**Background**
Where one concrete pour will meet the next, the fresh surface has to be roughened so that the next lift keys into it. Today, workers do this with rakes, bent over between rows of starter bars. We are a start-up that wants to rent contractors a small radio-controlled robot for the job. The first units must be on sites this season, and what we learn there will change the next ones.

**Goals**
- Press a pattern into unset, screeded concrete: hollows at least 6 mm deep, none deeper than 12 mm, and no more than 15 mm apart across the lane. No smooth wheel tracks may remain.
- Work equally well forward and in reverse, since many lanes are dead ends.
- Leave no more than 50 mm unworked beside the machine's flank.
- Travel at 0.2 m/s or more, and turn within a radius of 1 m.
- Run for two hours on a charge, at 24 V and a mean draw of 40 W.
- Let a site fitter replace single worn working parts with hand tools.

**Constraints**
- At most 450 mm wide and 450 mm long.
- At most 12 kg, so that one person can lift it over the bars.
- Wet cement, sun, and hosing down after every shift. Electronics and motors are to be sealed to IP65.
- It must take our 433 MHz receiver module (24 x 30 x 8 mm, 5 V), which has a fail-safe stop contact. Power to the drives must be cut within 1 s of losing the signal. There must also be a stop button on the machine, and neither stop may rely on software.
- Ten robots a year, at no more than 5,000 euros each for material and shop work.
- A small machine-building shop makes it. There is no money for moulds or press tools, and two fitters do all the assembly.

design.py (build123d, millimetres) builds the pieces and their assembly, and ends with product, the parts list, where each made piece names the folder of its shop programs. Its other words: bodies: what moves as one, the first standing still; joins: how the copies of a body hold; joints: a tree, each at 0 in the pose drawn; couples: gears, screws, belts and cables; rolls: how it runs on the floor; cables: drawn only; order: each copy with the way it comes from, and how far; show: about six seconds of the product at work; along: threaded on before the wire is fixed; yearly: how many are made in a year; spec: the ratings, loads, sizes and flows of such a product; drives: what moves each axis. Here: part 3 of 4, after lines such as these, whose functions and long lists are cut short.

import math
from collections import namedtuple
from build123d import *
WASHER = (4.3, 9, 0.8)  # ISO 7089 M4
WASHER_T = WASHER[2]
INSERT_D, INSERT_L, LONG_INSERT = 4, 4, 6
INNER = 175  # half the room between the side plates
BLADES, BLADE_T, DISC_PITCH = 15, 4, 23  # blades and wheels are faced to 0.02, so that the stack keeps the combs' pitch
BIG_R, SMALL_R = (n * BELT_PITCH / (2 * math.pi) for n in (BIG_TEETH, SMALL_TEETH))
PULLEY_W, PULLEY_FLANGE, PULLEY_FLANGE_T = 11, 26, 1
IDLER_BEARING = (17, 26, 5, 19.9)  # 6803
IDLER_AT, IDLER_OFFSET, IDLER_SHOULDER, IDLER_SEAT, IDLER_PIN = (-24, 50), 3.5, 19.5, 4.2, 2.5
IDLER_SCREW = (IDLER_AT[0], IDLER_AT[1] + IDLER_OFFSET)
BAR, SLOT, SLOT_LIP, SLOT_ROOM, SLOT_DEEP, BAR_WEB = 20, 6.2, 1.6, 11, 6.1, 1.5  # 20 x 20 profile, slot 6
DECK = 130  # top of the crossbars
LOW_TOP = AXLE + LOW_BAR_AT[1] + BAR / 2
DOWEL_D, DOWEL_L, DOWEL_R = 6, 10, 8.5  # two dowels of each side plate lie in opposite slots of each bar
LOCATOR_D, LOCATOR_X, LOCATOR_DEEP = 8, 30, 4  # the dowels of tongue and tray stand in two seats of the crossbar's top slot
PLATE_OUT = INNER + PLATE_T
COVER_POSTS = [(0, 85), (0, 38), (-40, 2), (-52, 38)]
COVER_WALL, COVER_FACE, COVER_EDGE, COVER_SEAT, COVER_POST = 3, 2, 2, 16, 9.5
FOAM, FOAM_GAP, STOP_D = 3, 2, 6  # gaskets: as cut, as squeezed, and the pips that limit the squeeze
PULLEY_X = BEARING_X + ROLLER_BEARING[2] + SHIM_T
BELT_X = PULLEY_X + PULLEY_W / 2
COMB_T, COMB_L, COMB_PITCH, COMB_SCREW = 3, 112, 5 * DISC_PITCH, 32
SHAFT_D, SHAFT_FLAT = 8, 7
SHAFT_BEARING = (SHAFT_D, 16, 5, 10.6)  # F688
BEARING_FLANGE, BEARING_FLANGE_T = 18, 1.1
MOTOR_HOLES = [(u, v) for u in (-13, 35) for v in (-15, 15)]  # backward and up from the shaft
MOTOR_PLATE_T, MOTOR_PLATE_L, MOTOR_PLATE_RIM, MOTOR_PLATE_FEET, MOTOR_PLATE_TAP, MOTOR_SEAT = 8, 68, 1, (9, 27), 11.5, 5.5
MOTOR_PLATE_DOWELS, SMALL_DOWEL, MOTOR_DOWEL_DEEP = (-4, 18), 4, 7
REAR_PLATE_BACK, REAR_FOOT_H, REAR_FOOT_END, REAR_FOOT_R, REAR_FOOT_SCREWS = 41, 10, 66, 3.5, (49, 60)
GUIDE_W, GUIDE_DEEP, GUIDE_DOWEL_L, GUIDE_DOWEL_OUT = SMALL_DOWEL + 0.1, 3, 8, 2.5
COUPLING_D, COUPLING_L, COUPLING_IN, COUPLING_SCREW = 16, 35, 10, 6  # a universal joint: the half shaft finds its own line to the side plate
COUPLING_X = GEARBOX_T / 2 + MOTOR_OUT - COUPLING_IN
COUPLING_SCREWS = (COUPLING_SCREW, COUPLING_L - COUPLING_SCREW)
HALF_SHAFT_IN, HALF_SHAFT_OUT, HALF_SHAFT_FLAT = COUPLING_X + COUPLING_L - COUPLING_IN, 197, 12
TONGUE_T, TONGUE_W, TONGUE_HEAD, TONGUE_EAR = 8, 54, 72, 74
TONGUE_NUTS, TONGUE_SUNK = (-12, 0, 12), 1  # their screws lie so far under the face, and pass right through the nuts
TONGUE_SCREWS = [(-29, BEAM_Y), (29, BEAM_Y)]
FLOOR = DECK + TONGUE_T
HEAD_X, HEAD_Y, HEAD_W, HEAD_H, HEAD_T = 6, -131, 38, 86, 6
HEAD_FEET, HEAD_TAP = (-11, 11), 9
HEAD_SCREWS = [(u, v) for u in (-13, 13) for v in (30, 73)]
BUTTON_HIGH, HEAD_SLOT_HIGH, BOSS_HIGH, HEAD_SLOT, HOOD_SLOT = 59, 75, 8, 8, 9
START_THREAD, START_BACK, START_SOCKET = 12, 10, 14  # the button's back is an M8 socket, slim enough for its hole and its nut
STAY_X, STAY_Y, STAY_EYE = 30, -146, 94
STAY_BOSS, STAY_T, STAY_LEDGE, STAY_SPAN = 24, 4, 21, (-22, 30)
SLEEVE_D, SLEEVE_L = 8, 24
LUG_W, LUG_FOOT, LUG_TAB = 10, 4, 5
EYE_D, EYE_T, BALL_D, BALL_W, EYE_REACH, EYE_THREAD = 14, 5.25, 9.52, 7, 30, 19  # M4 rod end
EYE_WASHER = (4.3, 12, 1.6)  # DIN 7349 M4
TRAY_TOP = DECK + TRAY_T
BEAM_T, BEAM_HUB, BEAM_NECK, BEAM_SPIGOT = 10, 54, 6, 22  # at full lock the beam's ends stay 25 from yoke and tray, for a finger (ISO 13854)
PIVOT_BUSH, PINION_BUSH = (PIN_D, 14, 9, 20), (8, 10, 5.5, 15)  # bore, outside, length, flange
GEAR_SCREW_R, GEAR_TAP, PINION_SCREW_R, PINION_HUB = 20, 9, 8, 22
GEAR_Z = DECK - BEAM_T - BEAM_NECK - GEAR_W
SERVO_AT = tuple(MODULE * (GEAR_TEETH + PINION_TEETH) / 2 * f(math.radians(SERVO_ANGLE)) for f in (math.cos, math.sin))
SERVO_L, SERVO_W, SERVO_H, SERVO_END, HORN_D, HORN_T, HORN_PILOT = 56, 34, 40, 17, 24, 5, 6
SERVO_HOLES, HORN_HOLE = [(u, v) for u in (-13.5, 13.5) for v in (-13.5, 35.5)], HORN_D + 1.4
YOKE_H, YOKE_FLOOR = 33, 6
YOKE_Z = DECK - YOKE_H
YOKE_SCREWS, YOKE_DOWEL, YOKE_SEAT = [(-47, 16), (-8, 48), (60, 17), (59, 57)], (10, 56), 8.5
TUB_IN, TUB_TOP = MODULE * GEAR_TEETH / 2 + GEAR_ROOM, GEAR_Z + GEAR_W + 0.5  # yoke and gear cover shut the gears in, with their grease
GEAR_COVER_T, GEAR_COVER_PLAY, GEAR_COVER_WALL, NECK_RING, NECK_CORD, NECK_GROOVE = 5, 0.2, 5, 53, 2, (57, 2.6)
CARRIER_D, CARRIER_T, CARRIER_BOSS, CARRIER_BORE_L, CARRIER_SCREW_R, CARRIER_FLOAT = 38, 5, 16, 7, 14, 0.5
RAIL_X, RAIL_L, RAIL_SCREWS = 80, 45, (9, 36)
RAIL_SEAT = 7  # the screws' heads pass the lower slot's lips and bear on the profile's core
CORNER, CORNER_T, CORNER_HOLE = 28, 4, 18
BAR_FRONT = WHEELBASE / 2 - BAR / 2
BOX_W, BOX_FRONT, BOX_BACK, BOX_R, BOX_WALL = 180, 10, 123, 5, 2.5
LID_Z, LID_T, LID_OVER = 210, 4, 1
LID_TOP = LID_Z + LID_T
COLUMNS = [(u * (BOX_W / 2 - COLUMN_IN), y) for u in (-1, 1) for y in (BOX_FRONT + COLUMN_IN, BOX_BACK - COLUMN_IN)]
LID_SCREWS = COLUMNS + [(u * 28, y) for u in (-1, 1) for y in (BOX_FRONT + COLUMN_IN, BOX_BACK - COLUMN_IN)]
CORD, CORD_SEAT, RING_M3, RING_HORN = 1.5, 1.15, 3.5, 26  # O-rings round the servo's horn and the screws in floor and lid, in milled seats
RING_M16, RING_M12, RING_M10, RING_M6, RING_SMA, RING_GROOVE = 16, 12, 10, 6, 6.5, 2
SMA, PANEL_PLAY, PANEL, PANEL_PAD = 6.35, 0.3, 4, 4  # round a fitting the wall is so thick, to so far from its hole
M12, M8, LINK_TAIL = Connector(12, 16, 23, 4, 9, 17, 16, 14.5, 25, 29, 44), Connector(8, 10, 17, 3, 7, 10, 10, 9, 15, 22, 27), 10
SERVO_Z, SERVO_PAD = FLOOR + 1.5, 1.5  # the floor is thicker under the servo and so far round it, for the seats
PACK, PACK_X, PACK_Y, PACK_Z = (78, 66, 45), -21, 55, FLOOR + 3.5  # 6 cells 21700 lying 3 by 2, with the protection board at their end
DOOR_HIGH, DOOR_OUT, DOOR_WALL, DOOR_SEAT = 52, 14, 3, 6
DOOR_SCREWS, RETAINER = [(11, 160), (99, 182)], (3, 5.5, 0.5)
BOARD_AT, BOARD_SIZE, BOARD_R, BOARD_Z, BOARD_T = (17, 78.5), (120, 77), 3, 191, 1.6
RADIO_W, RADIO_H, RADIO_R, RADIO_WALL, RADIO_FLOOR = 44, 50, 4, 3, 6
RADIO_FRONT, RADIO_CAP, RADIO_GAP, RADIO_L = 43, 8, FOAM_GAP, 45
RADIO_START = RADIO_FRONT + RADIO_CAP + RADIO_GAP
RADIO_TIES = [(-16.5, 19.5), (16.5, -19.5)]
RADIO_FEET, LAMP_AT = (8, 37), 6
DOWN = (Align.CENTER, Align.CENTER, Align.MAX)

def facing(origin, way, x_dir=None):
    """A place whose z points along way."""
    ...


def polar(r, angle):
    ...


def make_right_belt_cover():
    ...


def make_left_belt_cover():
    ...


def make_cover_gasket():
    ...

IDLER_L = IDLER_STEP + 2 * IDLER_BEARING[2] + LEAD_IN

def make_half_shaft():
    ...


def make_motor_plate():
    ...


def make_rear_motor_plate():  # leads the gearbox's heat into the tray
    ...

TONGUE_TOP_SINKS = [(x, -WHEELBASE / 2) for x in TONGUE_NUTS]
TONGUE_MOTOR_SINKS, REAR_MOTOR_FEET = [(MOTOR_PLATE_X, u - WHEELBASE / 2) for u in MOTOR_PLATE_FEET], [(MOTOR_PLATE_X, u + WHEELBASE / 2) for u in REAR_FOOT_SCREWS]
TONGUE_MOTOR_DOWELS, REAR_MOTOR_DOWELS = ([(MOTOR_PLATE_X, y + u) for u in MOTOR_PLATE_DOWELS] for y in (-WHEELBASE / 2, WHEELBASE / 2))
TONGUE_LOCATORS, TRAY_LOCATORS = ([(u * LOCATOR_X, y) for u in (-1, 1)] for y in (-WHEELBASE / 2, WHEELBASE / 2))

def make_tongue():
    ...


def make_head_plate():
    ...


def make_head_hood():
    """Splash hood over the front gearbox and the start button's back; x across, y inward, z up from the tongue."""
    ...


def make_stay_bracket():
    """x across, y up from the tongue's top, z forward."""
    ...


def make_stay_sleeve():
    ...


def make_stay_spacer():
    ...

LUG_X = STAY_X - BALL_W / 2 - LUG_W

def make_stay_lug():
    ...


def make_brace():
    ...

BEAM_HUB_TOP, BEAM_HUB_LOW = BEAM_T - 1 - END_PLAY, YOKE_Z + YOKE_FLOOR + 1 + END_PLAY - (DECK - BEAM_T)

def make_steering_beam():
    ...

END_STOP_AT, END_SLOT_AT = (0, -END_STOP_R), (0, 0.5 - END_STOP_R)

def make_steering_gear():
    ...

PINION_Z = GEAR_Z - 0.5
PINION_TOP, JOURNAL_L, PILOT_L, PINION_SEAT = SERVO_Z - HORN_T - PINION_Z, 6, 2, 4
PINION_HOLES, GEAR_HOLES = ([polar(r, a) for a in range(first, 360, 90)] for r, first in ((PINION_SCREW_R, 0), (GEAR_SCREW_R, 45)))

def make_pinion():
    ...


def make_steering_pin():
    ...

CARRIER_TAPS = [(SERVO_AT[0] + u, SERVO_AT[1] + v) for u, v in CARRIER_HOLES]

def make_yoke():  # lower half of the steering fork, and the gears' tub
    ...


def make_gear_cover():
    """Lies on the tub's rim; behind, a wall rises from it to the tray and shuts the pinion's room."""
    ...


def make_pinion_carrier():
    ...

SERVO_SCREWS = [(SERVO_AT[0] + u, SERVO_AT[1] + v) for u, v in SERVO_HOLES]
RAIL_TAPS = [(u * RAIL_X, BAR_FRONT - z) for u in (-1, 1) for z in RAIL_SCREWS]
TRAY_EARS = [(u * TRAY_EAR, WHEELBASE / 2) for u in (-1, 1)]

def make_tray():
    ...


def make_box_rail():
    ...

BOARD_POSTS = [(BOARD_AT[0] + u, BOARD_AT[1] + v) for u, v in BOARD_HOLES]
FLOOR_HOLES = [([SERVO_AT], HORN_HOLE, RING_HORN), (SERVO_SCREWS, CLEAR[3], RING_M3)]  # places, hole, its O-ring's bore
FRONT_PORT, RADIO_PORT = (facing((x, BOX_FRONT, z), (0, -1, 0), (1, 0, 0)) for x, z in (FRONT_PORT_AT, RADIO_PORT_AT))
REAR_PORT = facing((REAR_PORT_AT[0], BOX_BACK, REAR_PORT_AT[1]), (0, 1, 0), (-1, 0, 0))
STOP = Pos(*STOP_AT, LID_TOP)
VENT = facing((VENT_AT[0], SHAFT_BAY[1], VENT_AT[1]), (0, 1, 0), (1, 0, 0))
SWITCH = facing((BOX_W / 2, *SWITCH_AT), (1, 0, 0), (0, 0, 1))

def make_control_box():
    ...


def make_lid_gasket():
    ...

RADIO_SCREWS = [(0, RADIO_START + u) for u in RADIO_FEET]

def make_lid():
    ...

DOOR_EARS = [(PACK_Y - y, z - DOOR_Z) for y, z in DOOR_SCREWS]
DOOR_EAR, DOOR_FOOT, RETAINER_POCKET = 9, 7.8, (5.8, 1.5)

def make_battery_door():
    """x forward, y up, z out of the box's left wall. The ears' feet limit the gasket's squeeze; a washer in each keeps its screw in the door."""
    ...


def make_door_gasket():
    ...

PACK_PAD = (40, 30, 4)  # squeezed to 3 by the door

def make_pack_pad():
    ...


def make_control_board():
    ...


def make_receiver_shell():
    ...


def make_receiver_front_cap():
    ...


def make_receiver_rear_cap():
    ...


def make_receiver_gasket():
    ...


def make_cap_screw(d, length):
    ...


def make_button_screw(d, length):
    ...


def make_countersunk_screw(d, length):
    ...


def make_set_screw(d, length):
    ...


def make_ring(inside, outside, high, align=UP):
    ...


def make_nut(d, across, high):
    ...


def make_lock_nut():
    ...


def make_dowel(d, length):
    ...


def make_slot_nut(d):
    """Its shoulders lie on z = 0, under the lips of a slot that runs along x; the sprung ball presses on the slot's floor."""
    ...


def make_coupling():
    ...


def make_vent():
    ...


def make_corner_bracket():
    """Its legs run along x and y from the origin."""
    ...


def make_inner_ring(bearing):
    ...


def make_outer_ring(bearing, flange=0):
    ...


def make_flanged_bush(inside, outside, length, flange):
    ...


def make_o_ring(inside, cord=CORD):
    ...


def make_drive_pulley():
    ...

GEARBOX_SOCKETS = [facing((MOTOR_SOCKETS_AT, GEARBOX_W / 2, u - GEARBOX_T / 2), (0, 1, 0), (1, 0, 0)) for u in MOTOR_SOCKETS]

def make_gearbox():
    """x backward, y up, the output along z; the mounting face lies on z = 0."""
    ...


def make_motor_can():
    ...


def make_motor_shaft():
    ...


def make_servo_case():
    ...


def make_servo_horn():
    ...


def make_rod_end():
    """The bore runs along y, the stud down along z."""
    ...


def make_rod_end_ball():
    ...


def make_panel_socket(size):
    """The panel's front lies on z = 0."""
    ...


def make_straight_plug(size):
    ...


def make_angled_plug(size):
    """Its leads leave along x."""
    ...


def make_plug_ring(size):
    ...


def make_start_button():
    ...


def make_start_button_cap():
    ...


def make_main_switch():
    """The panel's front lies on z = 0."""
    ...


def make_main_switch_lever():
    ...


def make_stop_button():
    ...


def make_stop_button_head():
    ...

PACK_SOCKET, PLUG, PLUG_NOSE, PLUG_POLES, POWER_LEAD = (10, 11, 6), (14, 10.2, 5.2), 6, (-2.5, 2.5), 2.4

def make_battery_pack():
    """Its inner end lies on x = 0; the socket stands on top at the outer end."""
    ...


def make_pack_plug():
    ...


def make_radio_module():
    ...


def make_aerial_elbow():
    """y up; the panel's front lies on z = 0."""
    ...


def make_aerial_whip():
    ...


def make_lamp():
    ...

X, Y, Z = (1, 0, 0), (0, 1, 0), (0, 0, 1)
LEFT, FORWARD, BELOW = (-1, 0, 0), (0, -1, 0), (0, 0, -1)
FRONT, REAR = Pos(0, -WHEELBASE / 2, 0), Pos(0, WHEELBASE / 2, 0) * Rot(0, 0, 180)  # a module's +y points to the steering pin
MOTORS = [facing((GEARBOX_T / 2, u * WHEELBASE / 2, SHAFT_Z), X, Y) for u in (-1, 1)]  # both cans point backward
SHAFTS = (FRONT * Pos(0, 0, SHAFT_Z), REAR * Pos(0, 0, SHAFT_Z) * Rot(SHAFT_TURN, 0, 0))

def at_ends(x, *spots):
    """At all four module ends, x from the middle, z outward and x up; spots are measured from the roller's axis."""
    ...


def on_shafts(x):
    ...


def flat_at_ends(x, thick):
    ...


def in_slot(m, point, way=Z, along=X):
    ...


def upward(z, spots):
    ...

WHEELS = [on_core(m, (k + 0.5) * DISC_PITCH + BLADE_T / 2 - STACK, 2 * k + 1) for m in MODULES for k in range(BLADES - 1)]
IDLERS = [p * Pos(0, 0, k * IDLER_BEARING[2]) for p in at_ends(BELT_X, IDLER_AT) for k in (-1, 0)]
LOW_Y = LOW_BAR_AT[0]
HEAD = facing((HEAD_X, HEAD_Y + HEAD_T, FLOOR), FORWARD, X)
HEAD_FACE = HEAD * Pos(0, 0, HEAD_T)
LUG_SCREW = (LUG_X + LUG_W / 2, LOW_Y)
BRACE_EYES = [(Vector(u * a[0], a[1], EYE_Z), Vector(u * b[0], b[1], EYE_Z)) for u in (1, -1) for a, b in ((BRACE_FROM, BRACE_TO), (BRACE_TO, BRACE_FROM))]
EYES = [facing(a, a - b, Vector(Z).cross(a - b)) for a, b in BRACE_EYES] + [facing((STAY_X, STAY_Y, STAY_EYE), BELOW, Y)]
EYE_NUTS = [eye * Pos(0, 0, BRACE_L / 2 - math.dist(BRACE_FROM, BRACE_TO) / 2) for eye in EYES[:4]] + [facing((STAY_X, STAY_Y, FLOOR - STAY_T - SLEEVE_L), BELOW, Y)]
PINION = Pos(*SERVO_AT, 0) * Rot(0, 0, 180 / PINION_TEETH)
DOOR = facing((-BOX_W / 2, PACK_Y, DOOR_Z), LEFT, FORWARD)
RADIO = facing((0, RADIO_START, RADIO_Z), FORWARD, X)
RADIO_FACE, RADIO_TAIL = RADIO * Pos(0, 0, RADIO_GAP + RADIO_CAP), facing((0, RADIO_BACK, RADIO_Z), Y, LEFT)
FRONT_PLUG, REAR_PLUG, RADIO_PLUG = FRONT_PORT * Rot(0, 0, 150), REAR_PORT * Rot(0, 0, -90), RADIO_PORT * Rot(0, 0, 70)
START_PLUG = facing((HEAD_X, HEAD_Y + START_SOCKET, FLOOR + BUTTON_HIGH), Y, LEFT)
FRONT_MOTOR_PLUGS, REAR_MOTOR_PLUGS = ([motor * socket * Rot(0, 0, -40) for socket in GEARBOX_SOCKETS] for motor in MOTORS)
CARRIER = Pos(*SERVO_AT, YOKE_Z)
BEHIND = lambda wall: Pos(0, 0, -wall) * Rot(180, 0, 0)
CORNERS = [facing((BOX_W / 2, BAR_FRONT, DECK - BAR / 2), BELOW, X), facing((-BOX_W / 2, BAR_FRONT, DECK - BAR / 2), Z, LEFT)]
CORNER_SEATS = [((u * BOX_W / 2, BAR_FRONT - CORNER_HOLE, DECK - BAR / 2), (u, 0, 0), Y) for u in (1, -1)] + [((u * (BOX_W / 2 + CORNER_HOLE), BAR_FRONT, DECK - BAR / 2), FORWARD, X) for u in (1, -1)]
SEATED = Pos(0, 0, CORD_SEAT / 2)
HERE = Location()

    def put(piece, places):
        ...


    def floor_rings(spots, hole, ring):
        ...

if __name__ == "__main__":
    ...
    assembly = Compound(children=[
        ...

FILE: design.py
        *put(make_outer_ring(IDLER_BEARING), IDLERS),  # Idler bearing outer
        *put(make_cap_screw(4, 16), at_ends(PLATE_OUT + IDLER_L - IDLER_SEAT, IDLER_SCREW)),  # Idler screw
        *put(make_cover_gasket(), flat_at_ends(PLATE_OUT, FOAM)),  # Cover gasket
        *put(make_right_belt_cover(), flat_at_ends(PLATE_OUT, 0)[0::2]),  # Right belt cover
        *put(make_left_belt_cover(), flat_at_ends(PLATE_OUT, 0)[1::2]),  # Left belt cover
        *put(make_cap_screw(3, 20), at_ends(PLATE_OUT + COVER_SEAT, *COVER_POSTS)),  # Cover screw
        # roller drives
        MOTORS[0] * make_motor_plate(),  # Motor plate-1
        MOTORS[1] * make_rear_motor_plate(),  # Rear motor plate-1
        *put(make_dowel(SMALL_DOWEL, DOWEL_L), [Pos(*at, FLOOR - DOWEL_L / 2) for at in TONGUE_MOTOR_DOWELS]),  # Motor plate dowel
        *put(make_dowel(SMALL_DOWEL, GUIDE_DOWEL_L), [Pos(*at, TRAY_TOP + GUIDE_DOWEL_OUT - GUIDE_DOWEL_L) for at in REAR_MOTOR_DOWELS]),  # Guide dowel
        *put(make_countersunk_screw(4, 16), upward(DECK, TONGUE_MOTOR_SINKS)),  # Motor plate screw
        *put(make_cap_screw(4, 16), [Pos(*at, TRAY_TOP + REAR_FOOT_H) for at in REAR_MOTOR_FEET]),  # Motor foot screw
        *put(make_gearbox(), MOTORS),  # Worm gearbox
        *put(make_motor_can(), MOTORS),  # Motor can
        *put(make_cap_screw(4, 8), [m * Pos(*at, MOTOR_PLATE_T - MOTOR_SEAT) for m in MOTORS for at in MOTOR_HOLES]),  # Motor screw
        *put(make_straight_plug(M8), FRONT_MOTOR_PLUGS),  # Motor plug
        *put(make_plug_ring(M8), FRONT_MOTOR_PLUGS),  # Motor plug ring
        *put(make_angled_plug(M8), [START_PLUG, *REAR_MOTOR_PLUGS]),  # Branch plug
        *put(make_plug_ring(M8), [START_PLUG, *REAR_MOTOR_PLUGS]),  # Branch plug ring
        *put(make_motor_shaft(), on_shafts(0)[0::2]),  # Motor shaft
        *put(make_coupling(), on_shafts(COUPLING_X)),  # Coupling
        *put(make_set_screw(4, 5), [p * facing((SHAFT_FLAT - SHAFT_D / 2 + 5, 0, z), X) for p in on_shafts(COUPLING_X) for z in COUPLING_SCREWS]),  # Coupling screw
        *put(make_half_shaft(), on_shafts(HALF_SHAFT_IN)),  # Half shaft
        *put(make_inner_ring(SHAFT_BEARING), on_shafts(PLATE_OUT + BEARING_FLANGE_T - SHAFT_BEARING[2])),  # Shaft bearing inner
        *put(make_drive_pulley(), on_shafts(PULLEY_X)),  # Drive pulley
        *put(make_set_screw(4, 5), [p * facing((SHAFT_FLAT - SHAFT_D / 2 + 5, 0, 0), X) for p in on_shafts(BELT_X)]),  # Drive pulley screw
        # tongue, head and stay
        Pos(0, 0, DECK) * make_tongue(),  # Tongue-1
        *put(make_dowel(LOCATOR_D, DOWEL_L), [Pos(*at, DECK - LOCATOR_DEEP) for at in TONGUE_LOCATORS + TRAY_LOCATORS]),  # Crossbar dowel
        *put(make_slot_nut(4), [in_slot(HERE, (*at, DECK)) for at in TONGUE_TOP_SINKS]),  # Tongue nut
        *put(make_countersunk_screw(4, 12), [Pos(*at, FLOOR - TONGUE_SUNK) for at in TONGUE_TOP_SINKS]),  # Tongue screw
        HEAD * make_head_plate(),  # Head plate-1
        *put(make_countersunk_screw(4, 12), [HEAD_FACE * Pos(u, -TONGUE_T / 2) for u in HEAD_FEET]),  # Head screw
        Pos(HEAD_X, HEAD_Y + HEAD_T, FLOOR) * make_head_hood(),  # Head hood-1
        *put(make_ring(3, INSERT_D, INSERT_L, DOWN), [HEAD * Pos(*at) for at in HEAD_SCREWS]),  # Hood insert
        *put(make_button_screw(3, 10), [HEAD_FACE * Pos(*at) for at in HEAD_SCREWS]),  # Hood screw
        HEAD_FACE * Pos(0, BUTTON_HIGH) * make_start_button(),  # Start button-1
        HEAD_FACE * Pos(0, BUTTON_HIGH) * make_start_button_cap(),  # Start button cap-1
        HEAD_FACE * Pos(0, BUTTON_HIGH) * BEHIND(HEAD_T) * make_nut(12, 14, 3),  # Start button nut-1
        HEAD_FACE * make_stay_bracket(),  # Stay bracket-1
        HEAD_FACE * Pos(0, BOSS_HIGH, STAY_T) * make_button_screw(5, 10),  # Stay bracket screw-1
        Pos(STAY_X, STAY_Y, FLOOR - STAY_T - SLEEVE_L) * make_stay_sleeve(),  # Stay sleeve-1
        Pos(STAY_X, STAY_Y, FLOOR) * make_stay_spacer(),  # Stay spacer-1
        Pos(STAY_X, STAY_Y, FLOOR + SLEEVE_L) * make_cap_screw(4, 35),  # Stay screw-1
        FRONT * facing((LUG_X, LOW_Y, LOW_TOP + COMB_T), X, Y) * make_stay_lug(),  # Stay lug-1
        in_slot(FRONT, (*LUG_SCREW, LOW_TOP), along=LEFT) * make_slot_nut(4),  # Lug nut-1
        FRONT * Pos(*LUG_SCREW, LOW_TOP + COMB_T + LUG_FOOT) * make_button_screw(4, 12),  # Lug screw-1
        *put(make_rod_end(), EYES),  # Rod end
        *put(make_rod_end_ball(), EYES),  # Rod end ball
        *put(make_nut(4, 7, 2), EYE_NUTS),  # Eye nut
        *put(make_brace(), [facing((a + b) / 2, a - b) for a, b in BRACE_EYES[0::2]]),  # Brace
        *put(make_ring(*EYE_WASHER), [Pos(a.X, a.Y, DECK) for a, b in BRACE_EYES]),  # Eye washer
        *put(make_slot_nut(4), [in_slot(HERE, (a.X, a.Y, DECK)) for a, b in BRACE_EYES[0::2]]),  # Brace nut
        *put(make_button_screw(4, 14), [Pos(a) * Pos(0, 0, BALL_W / 2) for a, b in BRACE_EYES] + [facing((STAY_X + BALL_W / 2, STAY_Y, STAY_EYE), X)]),  # Eye screw
        # steering
        Pos(0, 0, DECK - BEAM_T) * make_steering_beam(),  # Steering beam-1
        *put(make_button_screw(5, 16), [Pos(*at, FLOOR) for at in TONGUE_SCREWS]),  # Beam screw
        *put(make_flanged_bush(*PIVOT_BUSH), [Pos(0, 0, DECK - BEAM_T + BEAM_HUB_TOP), *upward(DECK - BEAM_T + BEAM_HUB_LOW, [(0, 0)])]),  # Pivot bush
        Pos(0, 0, TUB_TOP) * make_gear_cover(),  # Gear cover-1
        Pos(0, 0, TUB_TOP + GEAR_COVER_T / 2) * make_o_ring(NECK_RING, NECK_CORD),  # Neck O ring-1
        Pos(0, 0, GEAR_Z) * make_steering_gear(),  # Steering gear-1
        *put(make_countersunk_screw(4, 16), upward(GEAR_Z, GEAR_HOLES)),  # Gear screw
        Pos(0, 0, DECK) * make_tray(),  # Tray-1
        Pos(0, 0, YOKE_Z) * make_yoke(),  # Yoke-1
        Pos(*YOKE_DOWEL, TRAY_TOP - 12.5) * make_dowel(SMALL_DOWEL, 12),  # Yoke dowel-1
        *put(make_cap_screw(4, 30), upward(YOKE_Z + YOKE_SEAT, YOKE_SCREWS)),  # Yoke screw

        Pos(*SERVO_AT, YOKE_Z + YOKE_FLOOR) * make_flanged_bush(*PINION_BUSH),  # Pinion bush-1
        CARRIER * make_pinion_carrier(),  # Pinion carrier-1
        *put(make_ring(*WASHER), upward(YOKE_Z - CARRIER_T, CARRIER_TAPS)),  # Carrier washer
        *put(make_cap_screw(4, 12), upward(YOKE_Z - CARRIER_T - WASHER_T, CARRIER_TAPS)),  # Carrier screw
        Pos(*END_STOP_AT, YOKE_Z) * make_dowel(DOWEL_D, DOWEL_L),  # End stop dowel-1
        Pos(0, 0, TRAY_TOP) * make_steering_pin(),  # Steering pin-1
        Pos(0, 0, YOKE_Z - 1.6) * make_ring(8.4, 16, 1.6),  # Pin washer-1
        facing((0, 0, YOKE_Z - 1.6), BELOW) * make_lock_nut(),  # Pin nut-1
        Pos(*SERVO_AT, SERVO_Z) * make_servo_case(),  # Servo case-1
        *floor_rings(*FLOOR_HOLES[0]),  # Servo O ring
        *floor_rings(*FLOOR_HOLES[1]),  # Servo screw O ring
        *put(make_countersunk_screw(3, 14), upward(DECK, SERVO_SCREWS)),  # Servo screw
        PINION * Pos(0, 0, SERVO_Z) * make_servo_horn(),  # Servo horn-1
        PINION * Pos(0, 0, PINION_Z) * make_pinion(),  # Pinion-1
        *put(make_cap_screw(3, 30), [PINION * p for p in upward(PINION_Z + PINION_SEAT, PINION_HOLES)]),  # Pinion screw
        *put(make_box_rail(), [facing((u * RAIL_X, BAR_FRONT, DECK - BAR / 2), FORWARD, X) for u in (1, -1)]),  # Box rail
        *put(make_cap_screw(5, 18), upward(DECK - BAR + RAIL_SEAT, RAIL_TAPS)),  # Rail screw
        *put(make_corner_bracket(), CORNERS),  # Corner bracket
        *put(make_slot_nut(4), [in_slot(HERE, *seat) for seat in CORNER_SEATS]),  # Corner nut
        *put(make_ring(*WASHER), [facing(point, way) * Pos(0, 0, CORNER_T) for point, way, along in CORNER_SEATS]),  # Corner washer
        *put(make_button_screw(4, 10), [facing(point, way) * Pos(0, 0, CORNER_T + WASHER_T) for point, way, along in CORNER_SEATS]),  # Corner screw
        *put(make_slot_nut(4), [in_slot(HERE, (*at, DECK)) for at in TRAY_EARS]),  # Tray nut
        *put(make_ring(*WASHER), [Pos(*at, TRAY_TOP) for at in TRAY_EARS]),  # Tray washer
        *put(make_button_screw(4, 12), [Pos(*at, TRAY_TOP + WASHER_T) for at in TRAY_EARS]),  # Tray screw
        # control box
        Pos(0, 0, TRAY_TOP) * make_control_box(),  # Control box-1
        *put(make_ring(3, INSERT_D, LONG_INSERT, DOWN), [*[Pos(*at, LID_Z) for at in LID_SCREWS], *[Pos(*at, BOARD_Z) for at in BOARD_POSTS], *upward(TRAY_TOP, COLUMNS), *[DOOR * Pos(*at) for at in DOOR_EARS]]),  # Box insert
        *put(make_countersunk_screw(3, 12), upward(DECK, COLUMNS)),  # Box screw
        VENT * SEATED * make_o_ring(RING_M6),  # Vent O ring-1
        VENT * make_vent(),  # Vent-1
        VENT * BEHIND(PANEL) * make_nut(6, 10, 2),  # Vent nut-1
        *put(make_o_ring(RING_M16), [FRONT_PORT * SEATED, REAR_PORT * SEATED]),  # Drive socket O ring
        *put(make_panel_socket(M12), [FRONT_PORT, REAR_PORT]),  # Drive socket
        *put(make_nut(M12.fixing, 19, 3), [FRONT_PORT * BEHIND(PANEL), REAR_PORT * BEHIND(PANEL)]),  # Drive socket nut
        *put(make_angled_plug(M12), [FRONT_PLUG, REAR_PLUG]),  # Drive plug
        *put(make_plug_ring(M12), [FRONT_PLUG, REAR_PLUG]),  # Drive plug ring
        RADIO_PORT * SEATED * make_o_ring(RING_M10),  # Radio socket O ring-1
        RADIO_PORT * make_panel_socket(M8),  # Radio socket-1
        RADIO_PORT * BEHIND(PANEL) * make_nut(M8.fixing, 13, 2.5),  # Radio socket nut-1
        RADIO_PLUG * make_angled_plug(M8),  # Radio plug-1
        RADIO_PLUG * make_plug_ring(M8),  # Radio plug ring-1
        SWITCH * BEHIND(BOX_WALL) * SEATED * make_o_ring(RING_M12),  # Switch O ring-1
        SWITCH * make_main_switch(),  # Main switch-1
        SWITCH * make_main_switch_lever(),  # Main switch lever-1
        SWITCH * make_nut(12, 16, 2.5),  # Main switch nut-1
        STOP * SEATED * make_o_ring(RING_M16),  # Stop O ring-1
        STOP * make_stop_button(),  # Stop button-1
        STOP * make_stop_button_head(),  # Stop button head-1
        STOP * BEHIND(LID_T) * make_ring(16, 20, 4),  # Stop button nut-1
        Pos(*BOARD_AT, BOARD_Z) * make_control_board(),  # Control board-1
        *put(make_button_screw(3, 6), [Pos(*at, BOARD_Z + BOARD_T) for at in BOARD_POSTS]),  # Board screw
        Pos(PACK_X, PACK_Y, PACK_Z) * make_battery_pack(),  # Battery pack-1
        Pos(PACK_X - PACK[0] + PACK_SOCKET[0], PACK_Y, PACK_Z + PACK[2] + 3) * make_pack_plug(),  # Pack plug-1
        DOOR * make_door_gasket(),  # Door gasket-1
        DOOR * make_battery_door(),  # Battery door-1
        DOOR * Pos(0, -4, DOOR_OUT - 2 - PACK_PAD[2]) * make_pack_pad(),  # Pack pad-1
        *put(make_cap_screw(3, 12), [DOOR * Pos(*at, DOOR_SEAT) for at in DOOR_EARS]),  # Door screw
        *put(make_ring(*RETAINER), [DOOR * Pos(*at, RETAINER_POCKET[1] - RETAINER[2]) for at in DOOR_EARS]),  # Door screw retainer
        Pos(0, 0, LID_Z - FOAM) * make_lid_gasket(),  # Lid gasket-1
        Pos(0, 0, LID_Z) * make_lid(),  # Lid-1
        *put(make_countersunk_screw(3, 10), [Pos(*at, LID_TOP) for at in LID_SCREWS]),  # Lid screw
        # receiver
        RADIO * make_receiver_shell(),  # Receiver shell-1
        *put(make_receiver_gasket(), [RADIO * Pos(0, 0, z - 0.5) for z in (0, -RADIO_L - RADIO_GAP)]),  # Receiver gasket
        RADIO * Pos(0, 0, RADIO_GAP) * make_receiver_front_cap(),  # Receiver front cap-1
        RADIO * Pos(0, 0, -RADIO_L - RADIO_GAP) * make_receiver_rear_cap(),  # Receiver rear cap-1
        *put(make_ring(3, INSERT_D, INSERT_L, DOWN), [*upward(LID_TOP, RADIO_SCREWS), *[RADIO * facing((*at, RADIO_GAP), BELOW) for at in RADIO_TIES]]),  # Receiver insert
        *put(make_cap_screw(3, 55), [RADIO * facing((*at, -RADIO_L - RADIO_GAP - 2), BELOW) for at in RADIO_TIES]),  # Receiver tie screw
        *put(make_o_ring(RING_M3), [Pos(*at, LID_TOP - CORD_SEAT / 2) for at in RADIO_SCREWS]),  # Foot O ring
        *put(make_button_screw(3, 8), upward(LID_Z, RADIO_SCREWS)),  # Receiver foot screw
        Pos(-2, RADIO_START + RADIO_L / 2, LID_TOP + RADIO_FLOOR) * make_radio_module(),  # Radio module-1
        Pos(0, RADIO_START + LAMP_AT, LID_TOP + RADIO_H - RADIO_WALL - 1) * make_lamp(),  # Link lamp-1
        RADIO_FACE * SEATED * make_o_ring(RING_M16),  # Socket O ring-1
        RADIO_FACE * make_panel_socket(M12),  # Receiver socket-1
        RADIO_FACE * BEHIND(RADIO_WALL) * make_nut(M12.fixing, 19, 3),  # Receiver socket nut-1
        RADIO_FACE * make_straight_plug(M12),  # Receiver plug-1
        RADIO_FACE * make_plug_ring(M12),  # Receiver plug ring-1
        RADIO_TAIL * SEATED * make_o_ring(RING_SMA),  # Aerial O ring-1
        RADIO_TAIL * make_aerial_elbow(),  # Aerial elbow-1
        RADIO_TAIL * make_aerial_whip(),  # Aerial whip-1
        RADIO_TAIL * BEHIND(RADIO_WALL) * make_nut(SMA, 10, 2),  # Aerial nut-1
    ])


# ================================================================ product
def made(name, material, finish, **more):
    return {name: {"folder": name.lower().replace(" ", "_"), "material": material, "finish": finish, **more}}


def bought(what, *names, **more):
    return {name: {"bought": what, **more} for name in names}


def thread(male, d, pitch, start, end):
    return {"male": male, "d": d, "pitch": pitch, "from": list(start), "to": list(end)}


def along_z(male, d, pitch, low, high):
    return [thread(male, d, pitch, (0, 0, low), (0, 0, high))]


def mouth_thread(size, place=HERE):
    return thread(False, size.thread, 1, *[(place * Pos(0, 0, z)).position for z in (size.face, size.face - size.deep)])


def socket_threads(size, pitch):
    return [*along_z(True, size.fixing, pitch, 0, -LINK_TAIL), mouth_thread(size)]


def ring_thread(size):
    return along_z(True, size.thread, 1, size.face - size.deep + 1, size.face + 1)


def some(name, count, k=0):
    """The k-th run of so many copies."""
    return [f"{name}-{k * count + n + 1}" for n in range(count)]


def of_module(m, counts):
    return [copy for name, count in counts.items() for copy in some(name, count, m)]


ALU, STEEL, NYLON = "aluminium 6061-T6", "stainless steel 303", "PA12"
YELLOW, ORANGE, BLACK, RED = "#f5c211 paint", "#f08a24 paint", "#18181a anodised", "#b3203c anodised"
BRIGHT = {"finish": "stainless steel"}
MOTOR = "sealed worm gear motor 24 V 25 W, 100 rpm, 1.3 N m, 58 x 40, two 8 mm shafts, Hall encoder, two M8 sockets, IP65"
SERVO = "sealed bus servo 24 V, 5 N m rated, 8 N m peak, metal gears 300:1, absolute encoder"
BIG_PULLEY = "timing pulley HTD 5M, 24 teeth, 9 mm belt, no flanges, bore 12, keyway in line with a groove"
SMALL_PULLEY = "timing pulley HTD 5M, 14 teeth, 9 mm belt, flanged, bore 8, set screw in line with a tooth"
ROD_END = "rod end M4, male, right-hand, bore 4, eye 14 x 7, 30 long, 2.3 kN"
START = "panel push button 12 mm, momentary, flush, 2 A, thread with flats, M8 socket at the back, sealed front and back, IP67"
TOGGLE = "sealed toggle switch M12 with flats, on-off, SPST, 15 A 28 V DC"
STOPPER = "emergency stop button 16 mm with flats, 30 mm head, short body, twist release, 2 NC, 5 A, IP65"
DRIVE_SOCKET = "sealed panel socket M12, A-coded, 12 poles, 1.5 A, M16 fixing thread with flats, with wires, IP67"
DRIVE_PLUG = "moulded splitter plug M12, A-coded, 12 poles, 1.5 A, angled, with two or three leads that end in M8 plugs, IP67"
MOTOR_PLUG = "moulded cable plug M8, 3 or 4 poles, 4 A, straight, on a splitter's lead, IP67"
BRANCH_PLUG = "moulded cable plug M8, 3 or 4 poles, 4 A, angled, on a splitter's lead, IP67"
RADIO_SOCKET = "sealed panel socket M8, A-coded, 4 poles, 3 A, M10 fixing thread with flats, with wires, IP67"
RADIO_LEAD = "moulded cable plug M8, A-coded, 4 poles, angled, on a 4 x 0.14 mm2 lead, IP67"
VENT_PLUG = "membrane vent M6 x 0.75, sealed against water, IP67"
LINK_SOCKET = "sealed panel socket M12, A-coded, 4 poles, 4 A, M16 fixing thread with flats, IP67"
LINK_PLUG = "moulded cable plug M12, A-coded, 4 poles, straight, on a 4 x 0.14 mm2 lead, IP67"
AERIAL = "stub aerial 433 MHz, right angle, sealed SMA bulkhead"

PIECES = {
    **made("Roller core", "aluminium 6063-T6", "aluminium"), **made("Stub shaft", STEEL, "stainless steel"),
    **made("Blade disc", "acetal (POM)", "#d9cdbd plastic"), **made("Groove wheel", NYLON, "#e8583c plastic"),
    **made("Wheel plug", NYLON, "#e8583c plastic"), **made("Seal sleeve", "stainless steel 420", "stainless steel"), **made("End washer", STEEL, "stainless steel"),
    **made("Stack cushion", "foam", "grey foam"), **made("Clamp plate", "stainless steel 304", "stainless steel"),
    **made("Side plate", ALU, YELLOW), **made("Bearing housing", ALU, "aluminium"), **made("Frame bar", "aluminium 6063-T6", "aluminium"),
    **made("Comb", "wear steel 450 HB", "#26272a paint"), **made("Idler eccentric", ALU, "aluminium"), **made("Cover gasket", "foam", "#c79a14 foam"),
    **made("Right belt cover", NYLON, YELLOW), **made("Left belt cover", NYLON, YELLOW),
    **made("Motor plate", ALU, BLACK), **made("Rear motor plate", ALU, BLACK), **made("Half shaft", STEEL, "stainless steel"),
    **made("Tongue", ALU, "aluminium"), **made("Head plate", ALU, BLACK), **made("Head hood", NYLON, "black plastic"),
    **made("Stay bracket", ALU, "aluminium"), **made("Stay sleeve", ALU, RED), **made("Stay spacer", ALU, RED), **made("Stay lug", ALU, BLACK), **made("Brace", ALU, RED),
    **made("Steering beam", ALU, "aluminium"), **made("Steering gear", "aluminium 7075-T6", "#4a4b48 anodised"), **made("Pinion", STEEL, "stainless steel"),
    **made("Steering pin", STEEL, "stainless steel"), **made("Tray", ALU, "aluminium"), **made("Yoke", ALU, BLACK), **made("Box rail", "aluminium 6063-T6", "aluminium"),
    **made("Gear cover", NYLON, "white plastic"), **made("Pinion carrier", ALU, BLACK),
    **made("Control box", NYLON, "#b4b6bd paint"), **made("Lid", NYLON, YELLOW), **made("Lid gasket", "foam", "grey foam"),
    **made("Battery door", NYLON, "white paint"), **made("Door gasket", "foam", "grey foam"), **made("Pack pad", "foam", "black foam"),
    **made("Control board", "FR4", "green plastic"),
    **made("Receiver shell", NYLON, ORANGE), **made("Receiver front cap", NYLON, ORANGE), **made("Receiver rear cap", NYLON, ORANGE), **made("Receiver gasket", "foam", "black foam"),
    **bought("ISO4762 M3x12", "Door screw", **BRIGHT), **bought("ISO4762 M3x20", "Cover screw", **BRIGHT), **bought("ISO4762 M3x30", "Pinion screw", **BRIGHT),
    **bought("ISO4762 M4x35", "Stay screw", **BRIGHT), **bought("ISO4762 M3x55", "Receiver tie screw", **BRIGHT),
    **bought("ISO4762 M4x8", "Motor screw", **BRIGHT), **bought("ISO4762 M4x12", "Carrier screw", **BRIGHT), **bought("ISO4762 M4x16", "Idler screw", "Motor foot screw", **BRIGHT),
    **bought("ISO4762 M4x30", "Yoke screw", **BRIGHT), **bought("ISO4762 M5x16", "Bar screw", **BRIGHT), **bought("ISO4762 M5x18", "Rail screw", **BRIGHT),
    **bought("ISO7380 M3x6", "Board screw", **BRIGHT), **bought("ISO7380 M3x8", "Receiver foot screw", **BRIGHT),
    **bought("ISO7380 M3x10", "Hood screw", finish="blackened steel"), **bought("ISO7380 M4x14", "Eye screw", **BRIGHT),
    **bought("ISO7380 M4x8", "Comb screw", **BRIGHT), **bought("ISO7380 M4x10", "Corner screw", **BRIGHT),
    **bought("ISO7380 M4x12", "Lug screw", "Tray screw", **BRIGHT),
    **bought("ISO7380 M5x10", "Stay bracket screw", **BRIGHT), **bought("ISO7380 M5x16", "Beam screw", **BRIGHT),
    **bought("ISO10642 M3x8", "Housing screw", **BRIGHT), **bought("ISO10642 M3x10", "Lid screw", finish="brass"),
    **bought("ISO10642 M3x12", "Box screw", **BRIGHT), **bought("ISO10642 M3x14", "Servo screw", **BRIGHT),
    **bought("ISO10642 M4x12", "Tongue screw", "Head screw", "Roller pulley screw", **BRIGHT), **bought("ISO10642 M4x16", "Motor plate screw", "Gear screw", **BRIGHT),
    **bought("ISO4026 M4x5", "Coupling screw", "Drive pulley screw", **BRIGHT),
    **bought("INSERT M3x4", "Hood insert", "Receiver insert"), **bought("INSERT M3x6", "Box insert"),
    **bought("ISO7089 M4", "Corner washer", "Tray washer", "Carrier washer", **BRIGHT), **bought("ISO4035 M4", "Eye nut", **BRIGHT),
    **bought("ISO2338 6x10", "Bar dowel", "Low bar dowel", "End stop dowel", **BRIGHT), **bought("ISO2338 8x10", "Crossbar dowel", **BRIGHT),
    **bought("ISO2338 4x8", "Guide dowel", **BRIGHT), **bought("ISO2338 4x10", "Motor plate dowel", **BRIGHT), **bought("ISO2338 4x12", "Yoke dowel", **BRIGHT),
    **bought("ISO7089 M8", "Pin washer", **BRIGHT), **bought("ISO7040 M8", "Pin nut", **BRIGHT), **bought("LED 3", "Link lamp", finish="clear"),
    # both sizes in stainless steel, with two rubber seals
    **bought("BEARING 6001", "Roller bearing inner", "Roller bearing outer", **BRIGHT), **bought("BEARING 6803", "Idler bearing inner", "Idler bearing outer", **BRIGHT),
    **bought("ORING 26x1.5", "Servo O ring"), **bought("ORING 3.5x1.5", "Foot O ring", "Servo screw O ring"), **bought("ORING 53x2", "Neck O ring"),
    **bought("ORING 16x1.5", "Stop O ring", "Socket O ring", "Drive socket O ring"), **bought("ORING 12x1.5", "Switch O ring"), **bought("ORING 10x1.5", "Radio socket O ring"),
    **bought("ORING 6.5x1.5", "Aerial O ring"), **bought("ORING 6x1.5", "Vent O ring"),
    **bought("universal joint 16 x 35, bores 8, stainless, 5 N m", "Coupling", material="stainless steel", grams=36, **BRIGHT,
             threads=[thread(False, 4, 0.7, (SHAFT_D / 2, 0, z), (COUPLING_D / 2, 0, z)) for z in COUPLING_SCREWS]),
    **bought("nylon retaining washer for M3, 5.5 x 0.5", "Door screw retainer", material="pa6", finish="white plastic", grams=0.01),
    **bought("flanged ball bearing F688-2RS, 8 x 16 x 5, stainless", "Shaft bearing inner", material="stainless steel", grams=1.4, **BRIGHT),
    **bought("flanged ball bearing F688-2RS, 8 x 16 x 5, stainless", "Shaft bearing outer", material="stainless steel", grams=3.2, **BRIGHT),
    **bought("slotted spring pin ISO 8752 4 x 20, heavy duty, stainless", "Stub pin", material="spring steel", grams=1.2, **BRIGHT),
    **bought("parallel key DIN6885 A 4 x 4 x 8, steel C45", "Key", material="steel C45", finish="steel", grams=0.9),
    **bought("shim ring 12 x 18 x 1, stainless, DIN 988", "Spacer ring", material="stainless steel", grams=1.1, **BRIGHT),
    **bought("heavy washer DIN7349 M4, 12 x 1.6, stainless", "Eye washer", material="stainless steel", grams=1.2, **BRIGHT),
    **bought("T-slot nut for profile 20, slot 6, M4, drop-in with ball, steel", "Comb nut", "Tongue nut", "Lug nut", "Brace nut", "Corner nut", "Tray nut", material="mild steel", finish="zinc steel", grams=2.8, threads=along_z(False, 4, 0.7, 1.3, -3.1)),
    **bought("cast corner bracket 28 x 28 for profile 20", "Corner bracket", material="aluminium A380", finish="#6d7075 paint", grams=14),
    **bought("rotary shaft seal 15 x 28 x 5, type AS, nbr", "Roller seal", material="rubber NBR", finish="black rubber", grams=4),
    **bought("flanged plain bush 12 x 14 x 9, flange 20, plastic", "Pivot bush", material="filled pa6 with solid lubricant", finish="dark grey plastic", grams=0.8),
    **bought("flanged plain bush 8 x 10 x 5.5, flange 15, plastic", "Pinion bush", material="filled pa6 with solid lubricant", finish="dark grey plastic", grams=0.4),
    **bought("timing belt HTD 5M, 9 wide, endless, 315 long, 63 teeth", "Belt", material="rubber", finish="black rubber", grams=10, flexible=True),
    **bought(BIG_PULLEY, "Roller pulley", material="aluminium 6061", finish="aluminium", grams=24),
    **bought(SMALL_PULLEY, "Drive pulley", material="aluminium 6061", finish="aluminium", grams=9, threads=[thread(False, 4, 0.7, (SHAFT_D / 2, 0, PULLEY_W / 2), (SMALL_R - 1, 0, PULLEY_W / 2))]),
    **bought(MOTOR, "Worm gearbox", material="zinc alloy", finish="black paint", grams=230,
             threads=[thread(False, 4, 0.7, (*at, 0), (*at, -6)) for at in MOTOR_HOLES] + [mouth_thread(M8, socket) for socket in GEARBOX_SOCKETS]),
    **bought(MOTOR, "Motor can", material="nickel steel", finish="nickel", grams=165), **bought(MOTOR, "Motor shaft", material="steel", finish="steel", grams=24),
    **bought(SERVO, "Servo case", material="aluminium", finish=BLACK, grams=185, threads=[thread(False, 3, 0.5, (*at, 0), (*at, 6)) for at in SERVO_HOLES]),
    **bought(SERVO, "Servo horn", material="steel", finish="steel", grams=20, threads=[thread(False, 3, 0.5, (*polar(PINION_SCREW_R, a), -HORN_T), (*polar(PINION_SCREW_R, a), -0.3)) for a in range(0, 360, 90)]),
    **bought(ROD_END, "Rod end", material="zinc steel", finish="blackened steel", grams=6, threads=along_z(True, 4, 0.7, -EYE_REACH, EYE_THREAD - EYE_REACH)),
    **bought(ROD_END, "Rod end ball", material="bearing steel", finish="chrome", grams=2.5),
    **bought(LINK_SOCKET, "Receiver socket", material="brass", finish="nickel", grams=19, threads=socket_threads(M12, 1.5)),
    **bought(LINK_SOCKET, "Receiver socket nut", material="brass", finish="nickel", grams=2.8, threads=along_z(False, M12.fixing, 1.5, 0, 3)),
    **bought(DRIVE_SOCKET, "Drive socket", material="brass", finish="nickel", grams=19, threads=socket_threads(M12, 1.5)),
    **bought(DRIVE_SOCKET, "Drive socket nut", material="brass", finish="nickel", grams=2.8, threads=along_z(False, M12.fixing, 1.5, 0, 3)),
    **bought(RADIO_SOCKET, "Radio socket", material="brass", finish="nickel", grams=7, threads=socket_threads(M8, 0.75)),
    **bought(RADIO_SOCKET, "Radio socket nut", material="brass", finish="nickel", grams=1.4, threads=along_z(False, M8.fixing, 0.75, 0, 2.5)),
    **bought(LINK_PLUG, "Receiver plug", material="tpu", finish="black plastic", grams=6),
    **bought(LINK_PLUG, "Receiver plug ring", material="brass", finish="nickel", grams=12, threads=ring_thread(M12)),
    **bought(DRIVE_PLUG, "Drive plug", material="tpu", finish="black plastic", grams=8),
    **bought(DRIVE_PLUG, "Drive plug ring", material="brass", finish="black plastic", grams=12, threads=ring_thread(M12)),
    **bought(MOTOR_PLUG, "Motor plug", material="tpu", finish="black plastic", grams=1.5),
    **bought(MOTOR_PLUG, "Motor plug ring", material="brass", finish="nickel", grams=2.7, threads=ring_thread(M8)),
    **bought(BRANCH_PLUG, "Branch plug", material="tpu", finish="black plastic", grams=2),
    **bought(BRANCH_PLUG, "Branch plug ring", material="brass", finish="nickel", grams=2.7, threads=ring_thread(M8)),
    **bought(RADIO_LEAD, "Radio plug", material="tpu", finish="black plastic", grams=2),
    **bought(RADIO_LEAD, "Radio plug ring", material="brass", finish="nickel", grams=2.7, threads=ring_thread(M8)),
    **bought(VENT_PLUG, "Vent", material="pa6", finish="black plastic", grams=0.7, threads=along_z(True, 6, 0.75, 0, -7)),
    **bought("panel nut M6 x 0.75, 10 across flats", "Vent nut", material="brass", finish="nickel", grams=1, threads=along_z(False, 6, 0.75, 0, 2)),
    **bought(START, "Start button", material="stainless steel 304", grams=5, threads=[*along_z(True, 12, 0.75, 0, -START_THREAD), mouth_thread(M8, BEHIND(START_SOCKET))], **BRIGHT),
    **bought(START, "Start button cap", material="pa6", finish="black plastic", grams=0.3),
    **bought("panel nut M12 x 0.75", "Start button nut", material="brass", finish="nickel", grams=1.1, threads=along_z(False, 12, 0.75, 0, 3)),
    **bought("panel nut M12 x 0.75, 16 across flats", "Main switch nut", material="brass", finish="nickel", grams=2.3, threads=along_z(False, 12, 0.75, 0, 2.5)),
    **bought(TOGGLE, "Main switch", material="pa6", finish="black plastic", grams=20, threads=along_z(True, 12, 0.75, -BOX_WALL, 10 - BOX_WALL)),
    **bought(TOGGLE, "Main switch lever", material="brass", finish="nickel", grams=2),
    **bought(STOPPER, "Stop button", material="pa6", finish="black plastic", grams=8, threads=along_z(True, 16, 1, 0, -10)),
    **bought(STOPPER, "Stop button head", material="pa6", finish="red plastic", grams=6),
    **bought("fixing ring M16 x 1", "Stop button nut", material="pa6", finish="grey plastic", grams=1, threads=along_z(False, 16, 1, 0, 4)),
    **bought("lithium-ion battery pack 24 V class, 6S1P 21700, 4.5 Ah, 20 A, with protection board and thermistor, XT30 socket", "Battery pack", material="pvc", finish="#2f5fb3 plastic", grams=470),
    **bought("keyed plug XT30, 15 A", "Pack plug", material="pa6", finish="yellow plastic", grams=2),
    **bought("radio receiver module 433 MHz, 5 V 0.3 W, serial output, fail-safe stop contact 0.5 A, on foam tape", "Radio module", material="abs", finish="black plastic", grams=12),
    **bought(AERIAL, "Aerial elbow", material="brass", finish="black plastic", grams=7, threads=along_z(True, SMA, 0.7, 0, -8)),
    **bought(AERIAL, "Aerial whip", material="pvc", finish="#e0503c plastic", grams=3),
    **bought("SMA bulkhead nut 1/4-36, 10 across flats", "Aerial nut", material="brass", finish="brass", grams=0.9, threads=along_z(False, SMA, 0.7, 0, 2)),
}

# copies a module has of each piece, by the body that carries them
ROLLER = {"Roller core": 1, "Stub shaft": 2, "Stub pin": 2, "Blade disc": BLADES, "Groove wheel": BLADES - 1, "Wheel plug": BLADES - 1, "Stack cushion": 2, "Clamp plate": 2,
          "Seal sleeve": 2, "Roller bearing inner": 2, "Spacer ring": 2, "Key": 2, "Roller pulley": 2, "End washer": 2, "Roller pulley screw": 2}
CROSS_SHAFT = {"Motor shaft": 1, "Coupling": 2, "Coupling screw": 4, "Half shaft": 2, "Shaft bearing inner": 2, "Drive pulley": 2, "Drive pulley screw": 2}
FRAME = {"Side plate": 2, "Bar dowel": 4, "Low bar dowel": 4, "Bearing housing": 2, "Housing screw": 6, "Roller bearing outer": 2, "Roller seal": 2, "Shaft bearing outer": 2,
         "Frame bar": 2, "Bar screw": 4, "Comb": 3, "Comb nut": 6, "Comb screw": 6, "Belt": 2, "Idler eccentric": 2, "Idler bearing inner": 4, "Idler screw": 2, "Cover gasket": 2,
         "Right belt cover": 1, "Left belt cover": 1, "Cover screw": 8, "Crossbar dowel": 2, "Worm gearbox": 1, "Motor can": 1, "Motor screw": 4}
FRONT_ONLY = {"Tongue": 1, "Tongue nut": 3, "Tongue screw": 3, "Motor plate": 1, "Motor plate dowel": 2, "Motor plate screw": 2, "Motor plug": 2, "Motor plug ring": 2,
              "Head plate": 1, "Head screw": 2, "Head hood": 1, "Hood insert": 4, "Hood screw": 4, "Branch plug": 1, "Branch plug ring": 1,
              "Start button": 1, "Start button cap": 1, "Start button nut": 1, "Stay bracket": 1, "Stay bracket screw": 1, "Stay sleeve": 1,
              "Stay spacer": 1, "Stay screw": 1, "Stay lug": 1, "Lug nut": 1, "Lug screw": 1, "Rod end": 5, "Rod end ball": 5, "Eye nut": 5, "Brace": 2, "Eye washer": 4, "Brace nut": 2,
              "Eye screw": 5, "Steering beam": 1, "Beam screw": 2, "Pivot bush": 2, "Steering gear": 1, "Gear screw": 4}

JOINS = [
    # Every screw in a metal thread has medium thread locker, which is not listed here
    *[[f"{a}-{e}", f"{b}-{e}", "press"] for e in (1, 2, 3, 4) for a, b in (
        ("Stub pin", "Stub shaft"), ("Roller seal", "Bearing housing"), ("Shaft bearing outer", "Side plate"))],
    *[[c, f"{b}-{e + 1}", "press"] for e in range(4) for a, b in (("Bar dowel", "Side plate"), ("Low bar dowel", "Side plate"), ("Idler bearing inner", "Idler eccentric")) for c in some(a, 2, e)],
    *[[f"{a}-{e + 1}", f"Roller core-{e // 2 + 1}", "press"] for e in range(4) for a in ("Stub shaft", "Stub pin")],
    *[[c, plate, "press"] for m, (plate, dowel) in enumerate((("Tongue-1", "Motor plate dowel"), ("Tray-1", "Guide dowel"))) for c in some("Crossbar dowel", 2, m) + some(dowel, 2)],
    *[[c, "Steering beam-1", "press"] for c in some("Pivot bush", 2)], ["Pinion bush-1", "Pinion carrier-1", "press"], ["Yoke dowel-1", "Tray-1", "press"], ["End stop dowel-1", "Yoke-1", "press"],
    # The knurled inserts are melted in with a hot tip, not pressed cold
    *[[c, "Head hood-1", "press"] for c in some("Hood insert", 4)], *[[c, "Control box-1", "press"] for c in some("Box insert", 19)],
    *[[c, "Receiver shell-1", "press"] for c in some("Receiver insert", 2)], *[[c, "Receiver front cap-1", "press"] for c in some("Receiver insert", 2, 1)],
    *[[f"Door screw retainer-{n}", f"Door screw-{n}", "press"] for n in (1, 2)],
    ["Pack plug-1", "Battery pack-1", "press"],  # plugged in by hand, and held by its sprung contacts
    *[[f"Wheel plug-{n + 1}", f"Groove wheel-{n + 1}", "glue"] for n in range(len(WHEELS))],
    # These stick by their own adhesive backing
    *[[f"Cover gasket-{e}", f"Side plate-{e}", "glue"] for e in (1, 2, 3, 4)], ["Door gasket-1", "Battery door-1", "glue"],
    ["Pack pad-1", "Battery door-1", "glue"], ["Radio module-1", "Receiver shell-1", "glue"],
    ["Link lamp-1", "Receiver shell-1", "glue"], ["Gear cover-1", "Yoke-1", "glue"],  # bedded in sealant
]


# ---------------------------------------------------------------- order of assembly
def step(copies, way=None, travel=30, **more):
    return {"put": [copies] if isinstance(copies, str) else copies, **({"from": list(way), "travel": travel} if way else {}), **more}


def group(name, *steps):
    return {"group": name, "steps": list(steps)}


def outward(e):
    """The way out of module end e: front right, front left, rear left, rear right."""
    return (X, LEFT, LEFT, X)[e]


def inward(e):
    return (LEFT, X, X, LEFT)[e]


def up_of(place):
    return tuple((place * Pos(0, 0, 1)).position - place.position)


def roller_steps(m):
    ends, far, wheels = (2 * m, 2 * m + 1), 2 * INNER + 50, some("@wheel", BLADES - 1, m)
    discs = [c for pair in zip(some("Blade disc", BLADES, m), wheels + [None]) for c in pair if c]
    return group(f"roller {m + 1}", step(f"Roller core-{m + 1}"), *[step(f"Stub shaft-{e + 1}", outward(e)) for e in ends], step(some("Stub pin", 2, m), Z, 25),
                 *[step(c, outward(2 * m), far) for c in discs],
                 *[step(f"{name}-{e + 1}", outward(e), 40) for e in ends for name in ("Stack cushion", "Clamp plate", "Seal sleeve")])


def side_steps(e):
    n = e + 1
    return [group(f"housing {n}", step(f"Bearing housing-{n}"), step(f"Roller seal-{n}", inward(e))),
            group(f"side {n}", step(f"Side plate-{n}"), step(some("Bar dowel", 2, e) + some("Low bar dowel", 2, e), inward(e)), step(f"@housing {n}", outward(e)),
                  step(some("Housing screw", 3, e), outward(e)), step([f"Shaft bearing outer-{n}", f"Shaft bearing inner-{n}"], outward(e))),
            group(f"idler {n}", step(f"Idler eccentric-{n}"), *[step([f"Idler bearing outer-{k}", f"Idler bearing inner-{k}"], outward(e)) for k in (2 * n - 1, 2 * n)])]


def hub_steps(e):
    n, out = e + 1, outward(e)
    return [step([f"Roller bearing outer-{n}", f"Roller bearing inner-{n}"], out), step(f"Spacer ring-{n}", out), step(f"Key-{n}", Z, 10),
            *[step(f"{name}-{n}", out) for name in ("Roller pulley", "End washer", "Roller pulley screw")]]


def frame_steps(m, nuts):
    first, second = 2 * m, 2 * m + 1
    return [step(f"@roller {m + 1}"), step(f"@side {first + 1}", outward(first), 40), step(some("Frame bar", 2, m), outward(second), 2 * INNER + 30),
            step(some("Bar screw", 2, first), outward(first)), step(some("Comb nut", 6, m) + nuts, outward(second), 2 * INNER + 30),
            step(f"@side {second + 1}", outward(second), 40), step(some("Bar screw", 2, second), outward(second)), *hub_steps(first), *hub_steps(second),
            step(some("Comb", 3, m), Z, 20), step(some("Comb screw", 6, m), Z, 12)]


def drive_steps(e):
    n, out, cover, flat = e + 1, outward(e), f"{('Right', 'Left')[e % 2]} belt cover-{e // 2 + 1}", up_of(SHAFTS[e // 2])
    return [step(f"Cover gasket-{n}", out), step(f"Half shaft-{n}", out, 160), step(some("Coupling screw", 2, e), flat, 10),
            step(f"Drive pulley-{n}", out), step(f"Drive pulley screw-{n}", flat, 15),
            step(f"Belt-{n}", in_place="wound"),  # an endless belt, laid slack over the flanged pulley and then slid onto the plain one
            step(f"@idler {n}", out), step(f"Idler screw-{n}", out), step(cover, out), step(some("Cover screw", 4, e), out)]


def motor(m):
    return [f"{name}-{m + 1}" for name in ("Worm gearbox", "Motor can", "Motor shaft")]


def plug(name, n):
    return [f"{name}-{n}", f"{name} ring-{n}"]


# a fitting's O-ring, the way from which it goes on over the thread, and the fitting
FITTINGS = {"switch": ("Switch O ring-1", X, "Main switch-1", "Main switch lever-1"), "stop": ("Stop O ring-1", BELOW, "Stop button-1", "Stop button head-1"),
            "vent": ("Vent O ring-1", FORWARD, "Vent-1"), "front socket": ("Drive socket O ring-1", Y, "Drive socket-1"), "rear socket": ("Drive socket O ring-2", FORWARD, "Drive socket-2"),
            "radio socket": ("Radio socket O ring-1", Y, "Radio socket-1"), "receiver socket": ("Socket O ring-1", Y, "Receiver socket-1"),
            "aerial": ("Aerial O ring-1", FORWARD, "Aerial elbow-1", "Aerial whip-1")}


def eye_steps(n):
    stud = -Vector(up_of(EYES[n - 1]))
    return group(f"eye {n}", step([f"Rod end-{n}", f"Rod end ball-{n}"]), step(f"Eye nut-{n}", stud, 20))


ORDER = [
    *[group(f"wheel-{n + 1}", step(f"Groove wheel-{n + 1}"), step(f"Wheel plug-{n + 1}", X, 20)) for n in range(len(WHEELS))],
    roller_steps(0), roller_steps(1), *[g for e in range(4) for g in side_steps(e)],
    group("tongue", step("Tongue-1"), step(some("Crossbar dowel", 2), BELOW), step(some("Motor plate dowel", 2), Z), step("Motor plate-1", Z), step(some("Motor plate screw", 2), BELOW)),
    group("hood", step("Head hood-1"), step(some("Hood insert", 4), FORWARD)),
    group("head", step("Head plate-1"), step(["Start button-1", "Start button cap-1"], FORWARD), step("Start button nut-1", Y)),
    *[eye_steps(n + 1) for n in range(len(EYES))],
    group("stay", step("Stay sleeve-1"), step("@eye 5", BELOW)),
    *[group(f"brace {k + 1}", step(f"Brace-{k + 1}"), *[step(f"@eye {n + 1}", (BRACE_EYES[n][0] - BRACE_EYES[n][1]).normalized(), 20) for n in (2 * k, 2 * k + 1)]) for k in (0, 1)],
    group("front module", *frame_steps(0, some("Tongue nut", 3) + some("Brace nut", 2) + ["Lug nut-1"]),
          step(some("Eye washer", 4)[0::2], Z), step("@brace 1", Z), step("@brace 2", Z), step(some("Eye screw", 4)[0::2], Z),
          step("@tongue", Z, 60), step(some("Tongue screw", 3), Z), step(motor(0), path=[[-20, 0, 0], [0, 0, 60]]), step(some("Motor screw", 4), X, 15),
          step("Coupling-1", X), step("Coupling-2", LEFT), *drive_steps(0), *drive_steps(1),
          step("@head", FORWARD, 70), step(some("Head screw", 2), FORWARD), step(plug("Branch plug", 1), Y, 12), step("@hood", Z, 70), step(some("Hood screw", 4), FORWARD),
          step("Stay bracket-1", FORWARD), step("Stay bracket screw-1", FORWARD),
          step("Stay lug-1", FORWARD, 40), step("Lug screw-1", Z, 16), step("@stay", X, 20), step("Eye screw-5", X, 20), step("Stay spacer-1", Z), step("Stay screw-1", Z, 45)),
    group("rear motor", step("Rear motor plate-1"), step(motor(1), LEFT), step(some("Motor screw", 4, 1), X), step("Coupling-3", LEFT), step("Coupling-4", X)),
    *[group(name, step(fitting), step(ring, way, 30)) for name, (ring, way, *fitting) in FITTINGS.items()],

    group("box", step("Control box-1"), step(some("Box insert", 13), Z), step(some("Box insert", 17)[13:], BELOW), step(some("Box insert", 19)[17:], LEFT),
          step("@switch", path=[[-26, 0, 0], [0, 0, 60]]), step("Main switch nut-1", X),
          step("@vent", Y, 45), step("@rear socket", Y), step(["Vent nut-1", "Drive socket nut-2"], path=[[0, -11, 0], [0, 0, 80]]),
          step("@front socket", FORWARD), step("Drive socket nut-1", path=[[0, 11, 0], [0, 0, 50]]), step("@radio socket", FORWARD), step("Radio socket nut-1", path=[[0, 11, 0], [0, 0, 50]])),
    group("gear cover", step("Gear cover-1"), step("Neck O ring-1", Z)),
    group("beam", step("Steering beam-1"), step("Pivot bush-1", Z), step("Pivot bush-2", BELOW), step("@gear cover", BELOW), step("Steering gear-1", BELOW), step(some("Gear screw", 4), BELOW)),
    group("yoke", step("Yoke-1"), step("End stop dowel-1", Z)),
    group("carrier", step("Pinion carrier-1"), step("Pinion bush-1", Z)),
    *[group(f"rail {k + 1}", step(f"Box rail-{k + 1}"), step(f"Corner nut-{k + 1}", FORWARD, 40), step(f"Corner bracket-{k + 1}", way),
            step(f"Corner washer-{k + 1}", way), step(f"Corner screw-{k + 1}", way)) for k, way in enumerate((X, LEFT))],
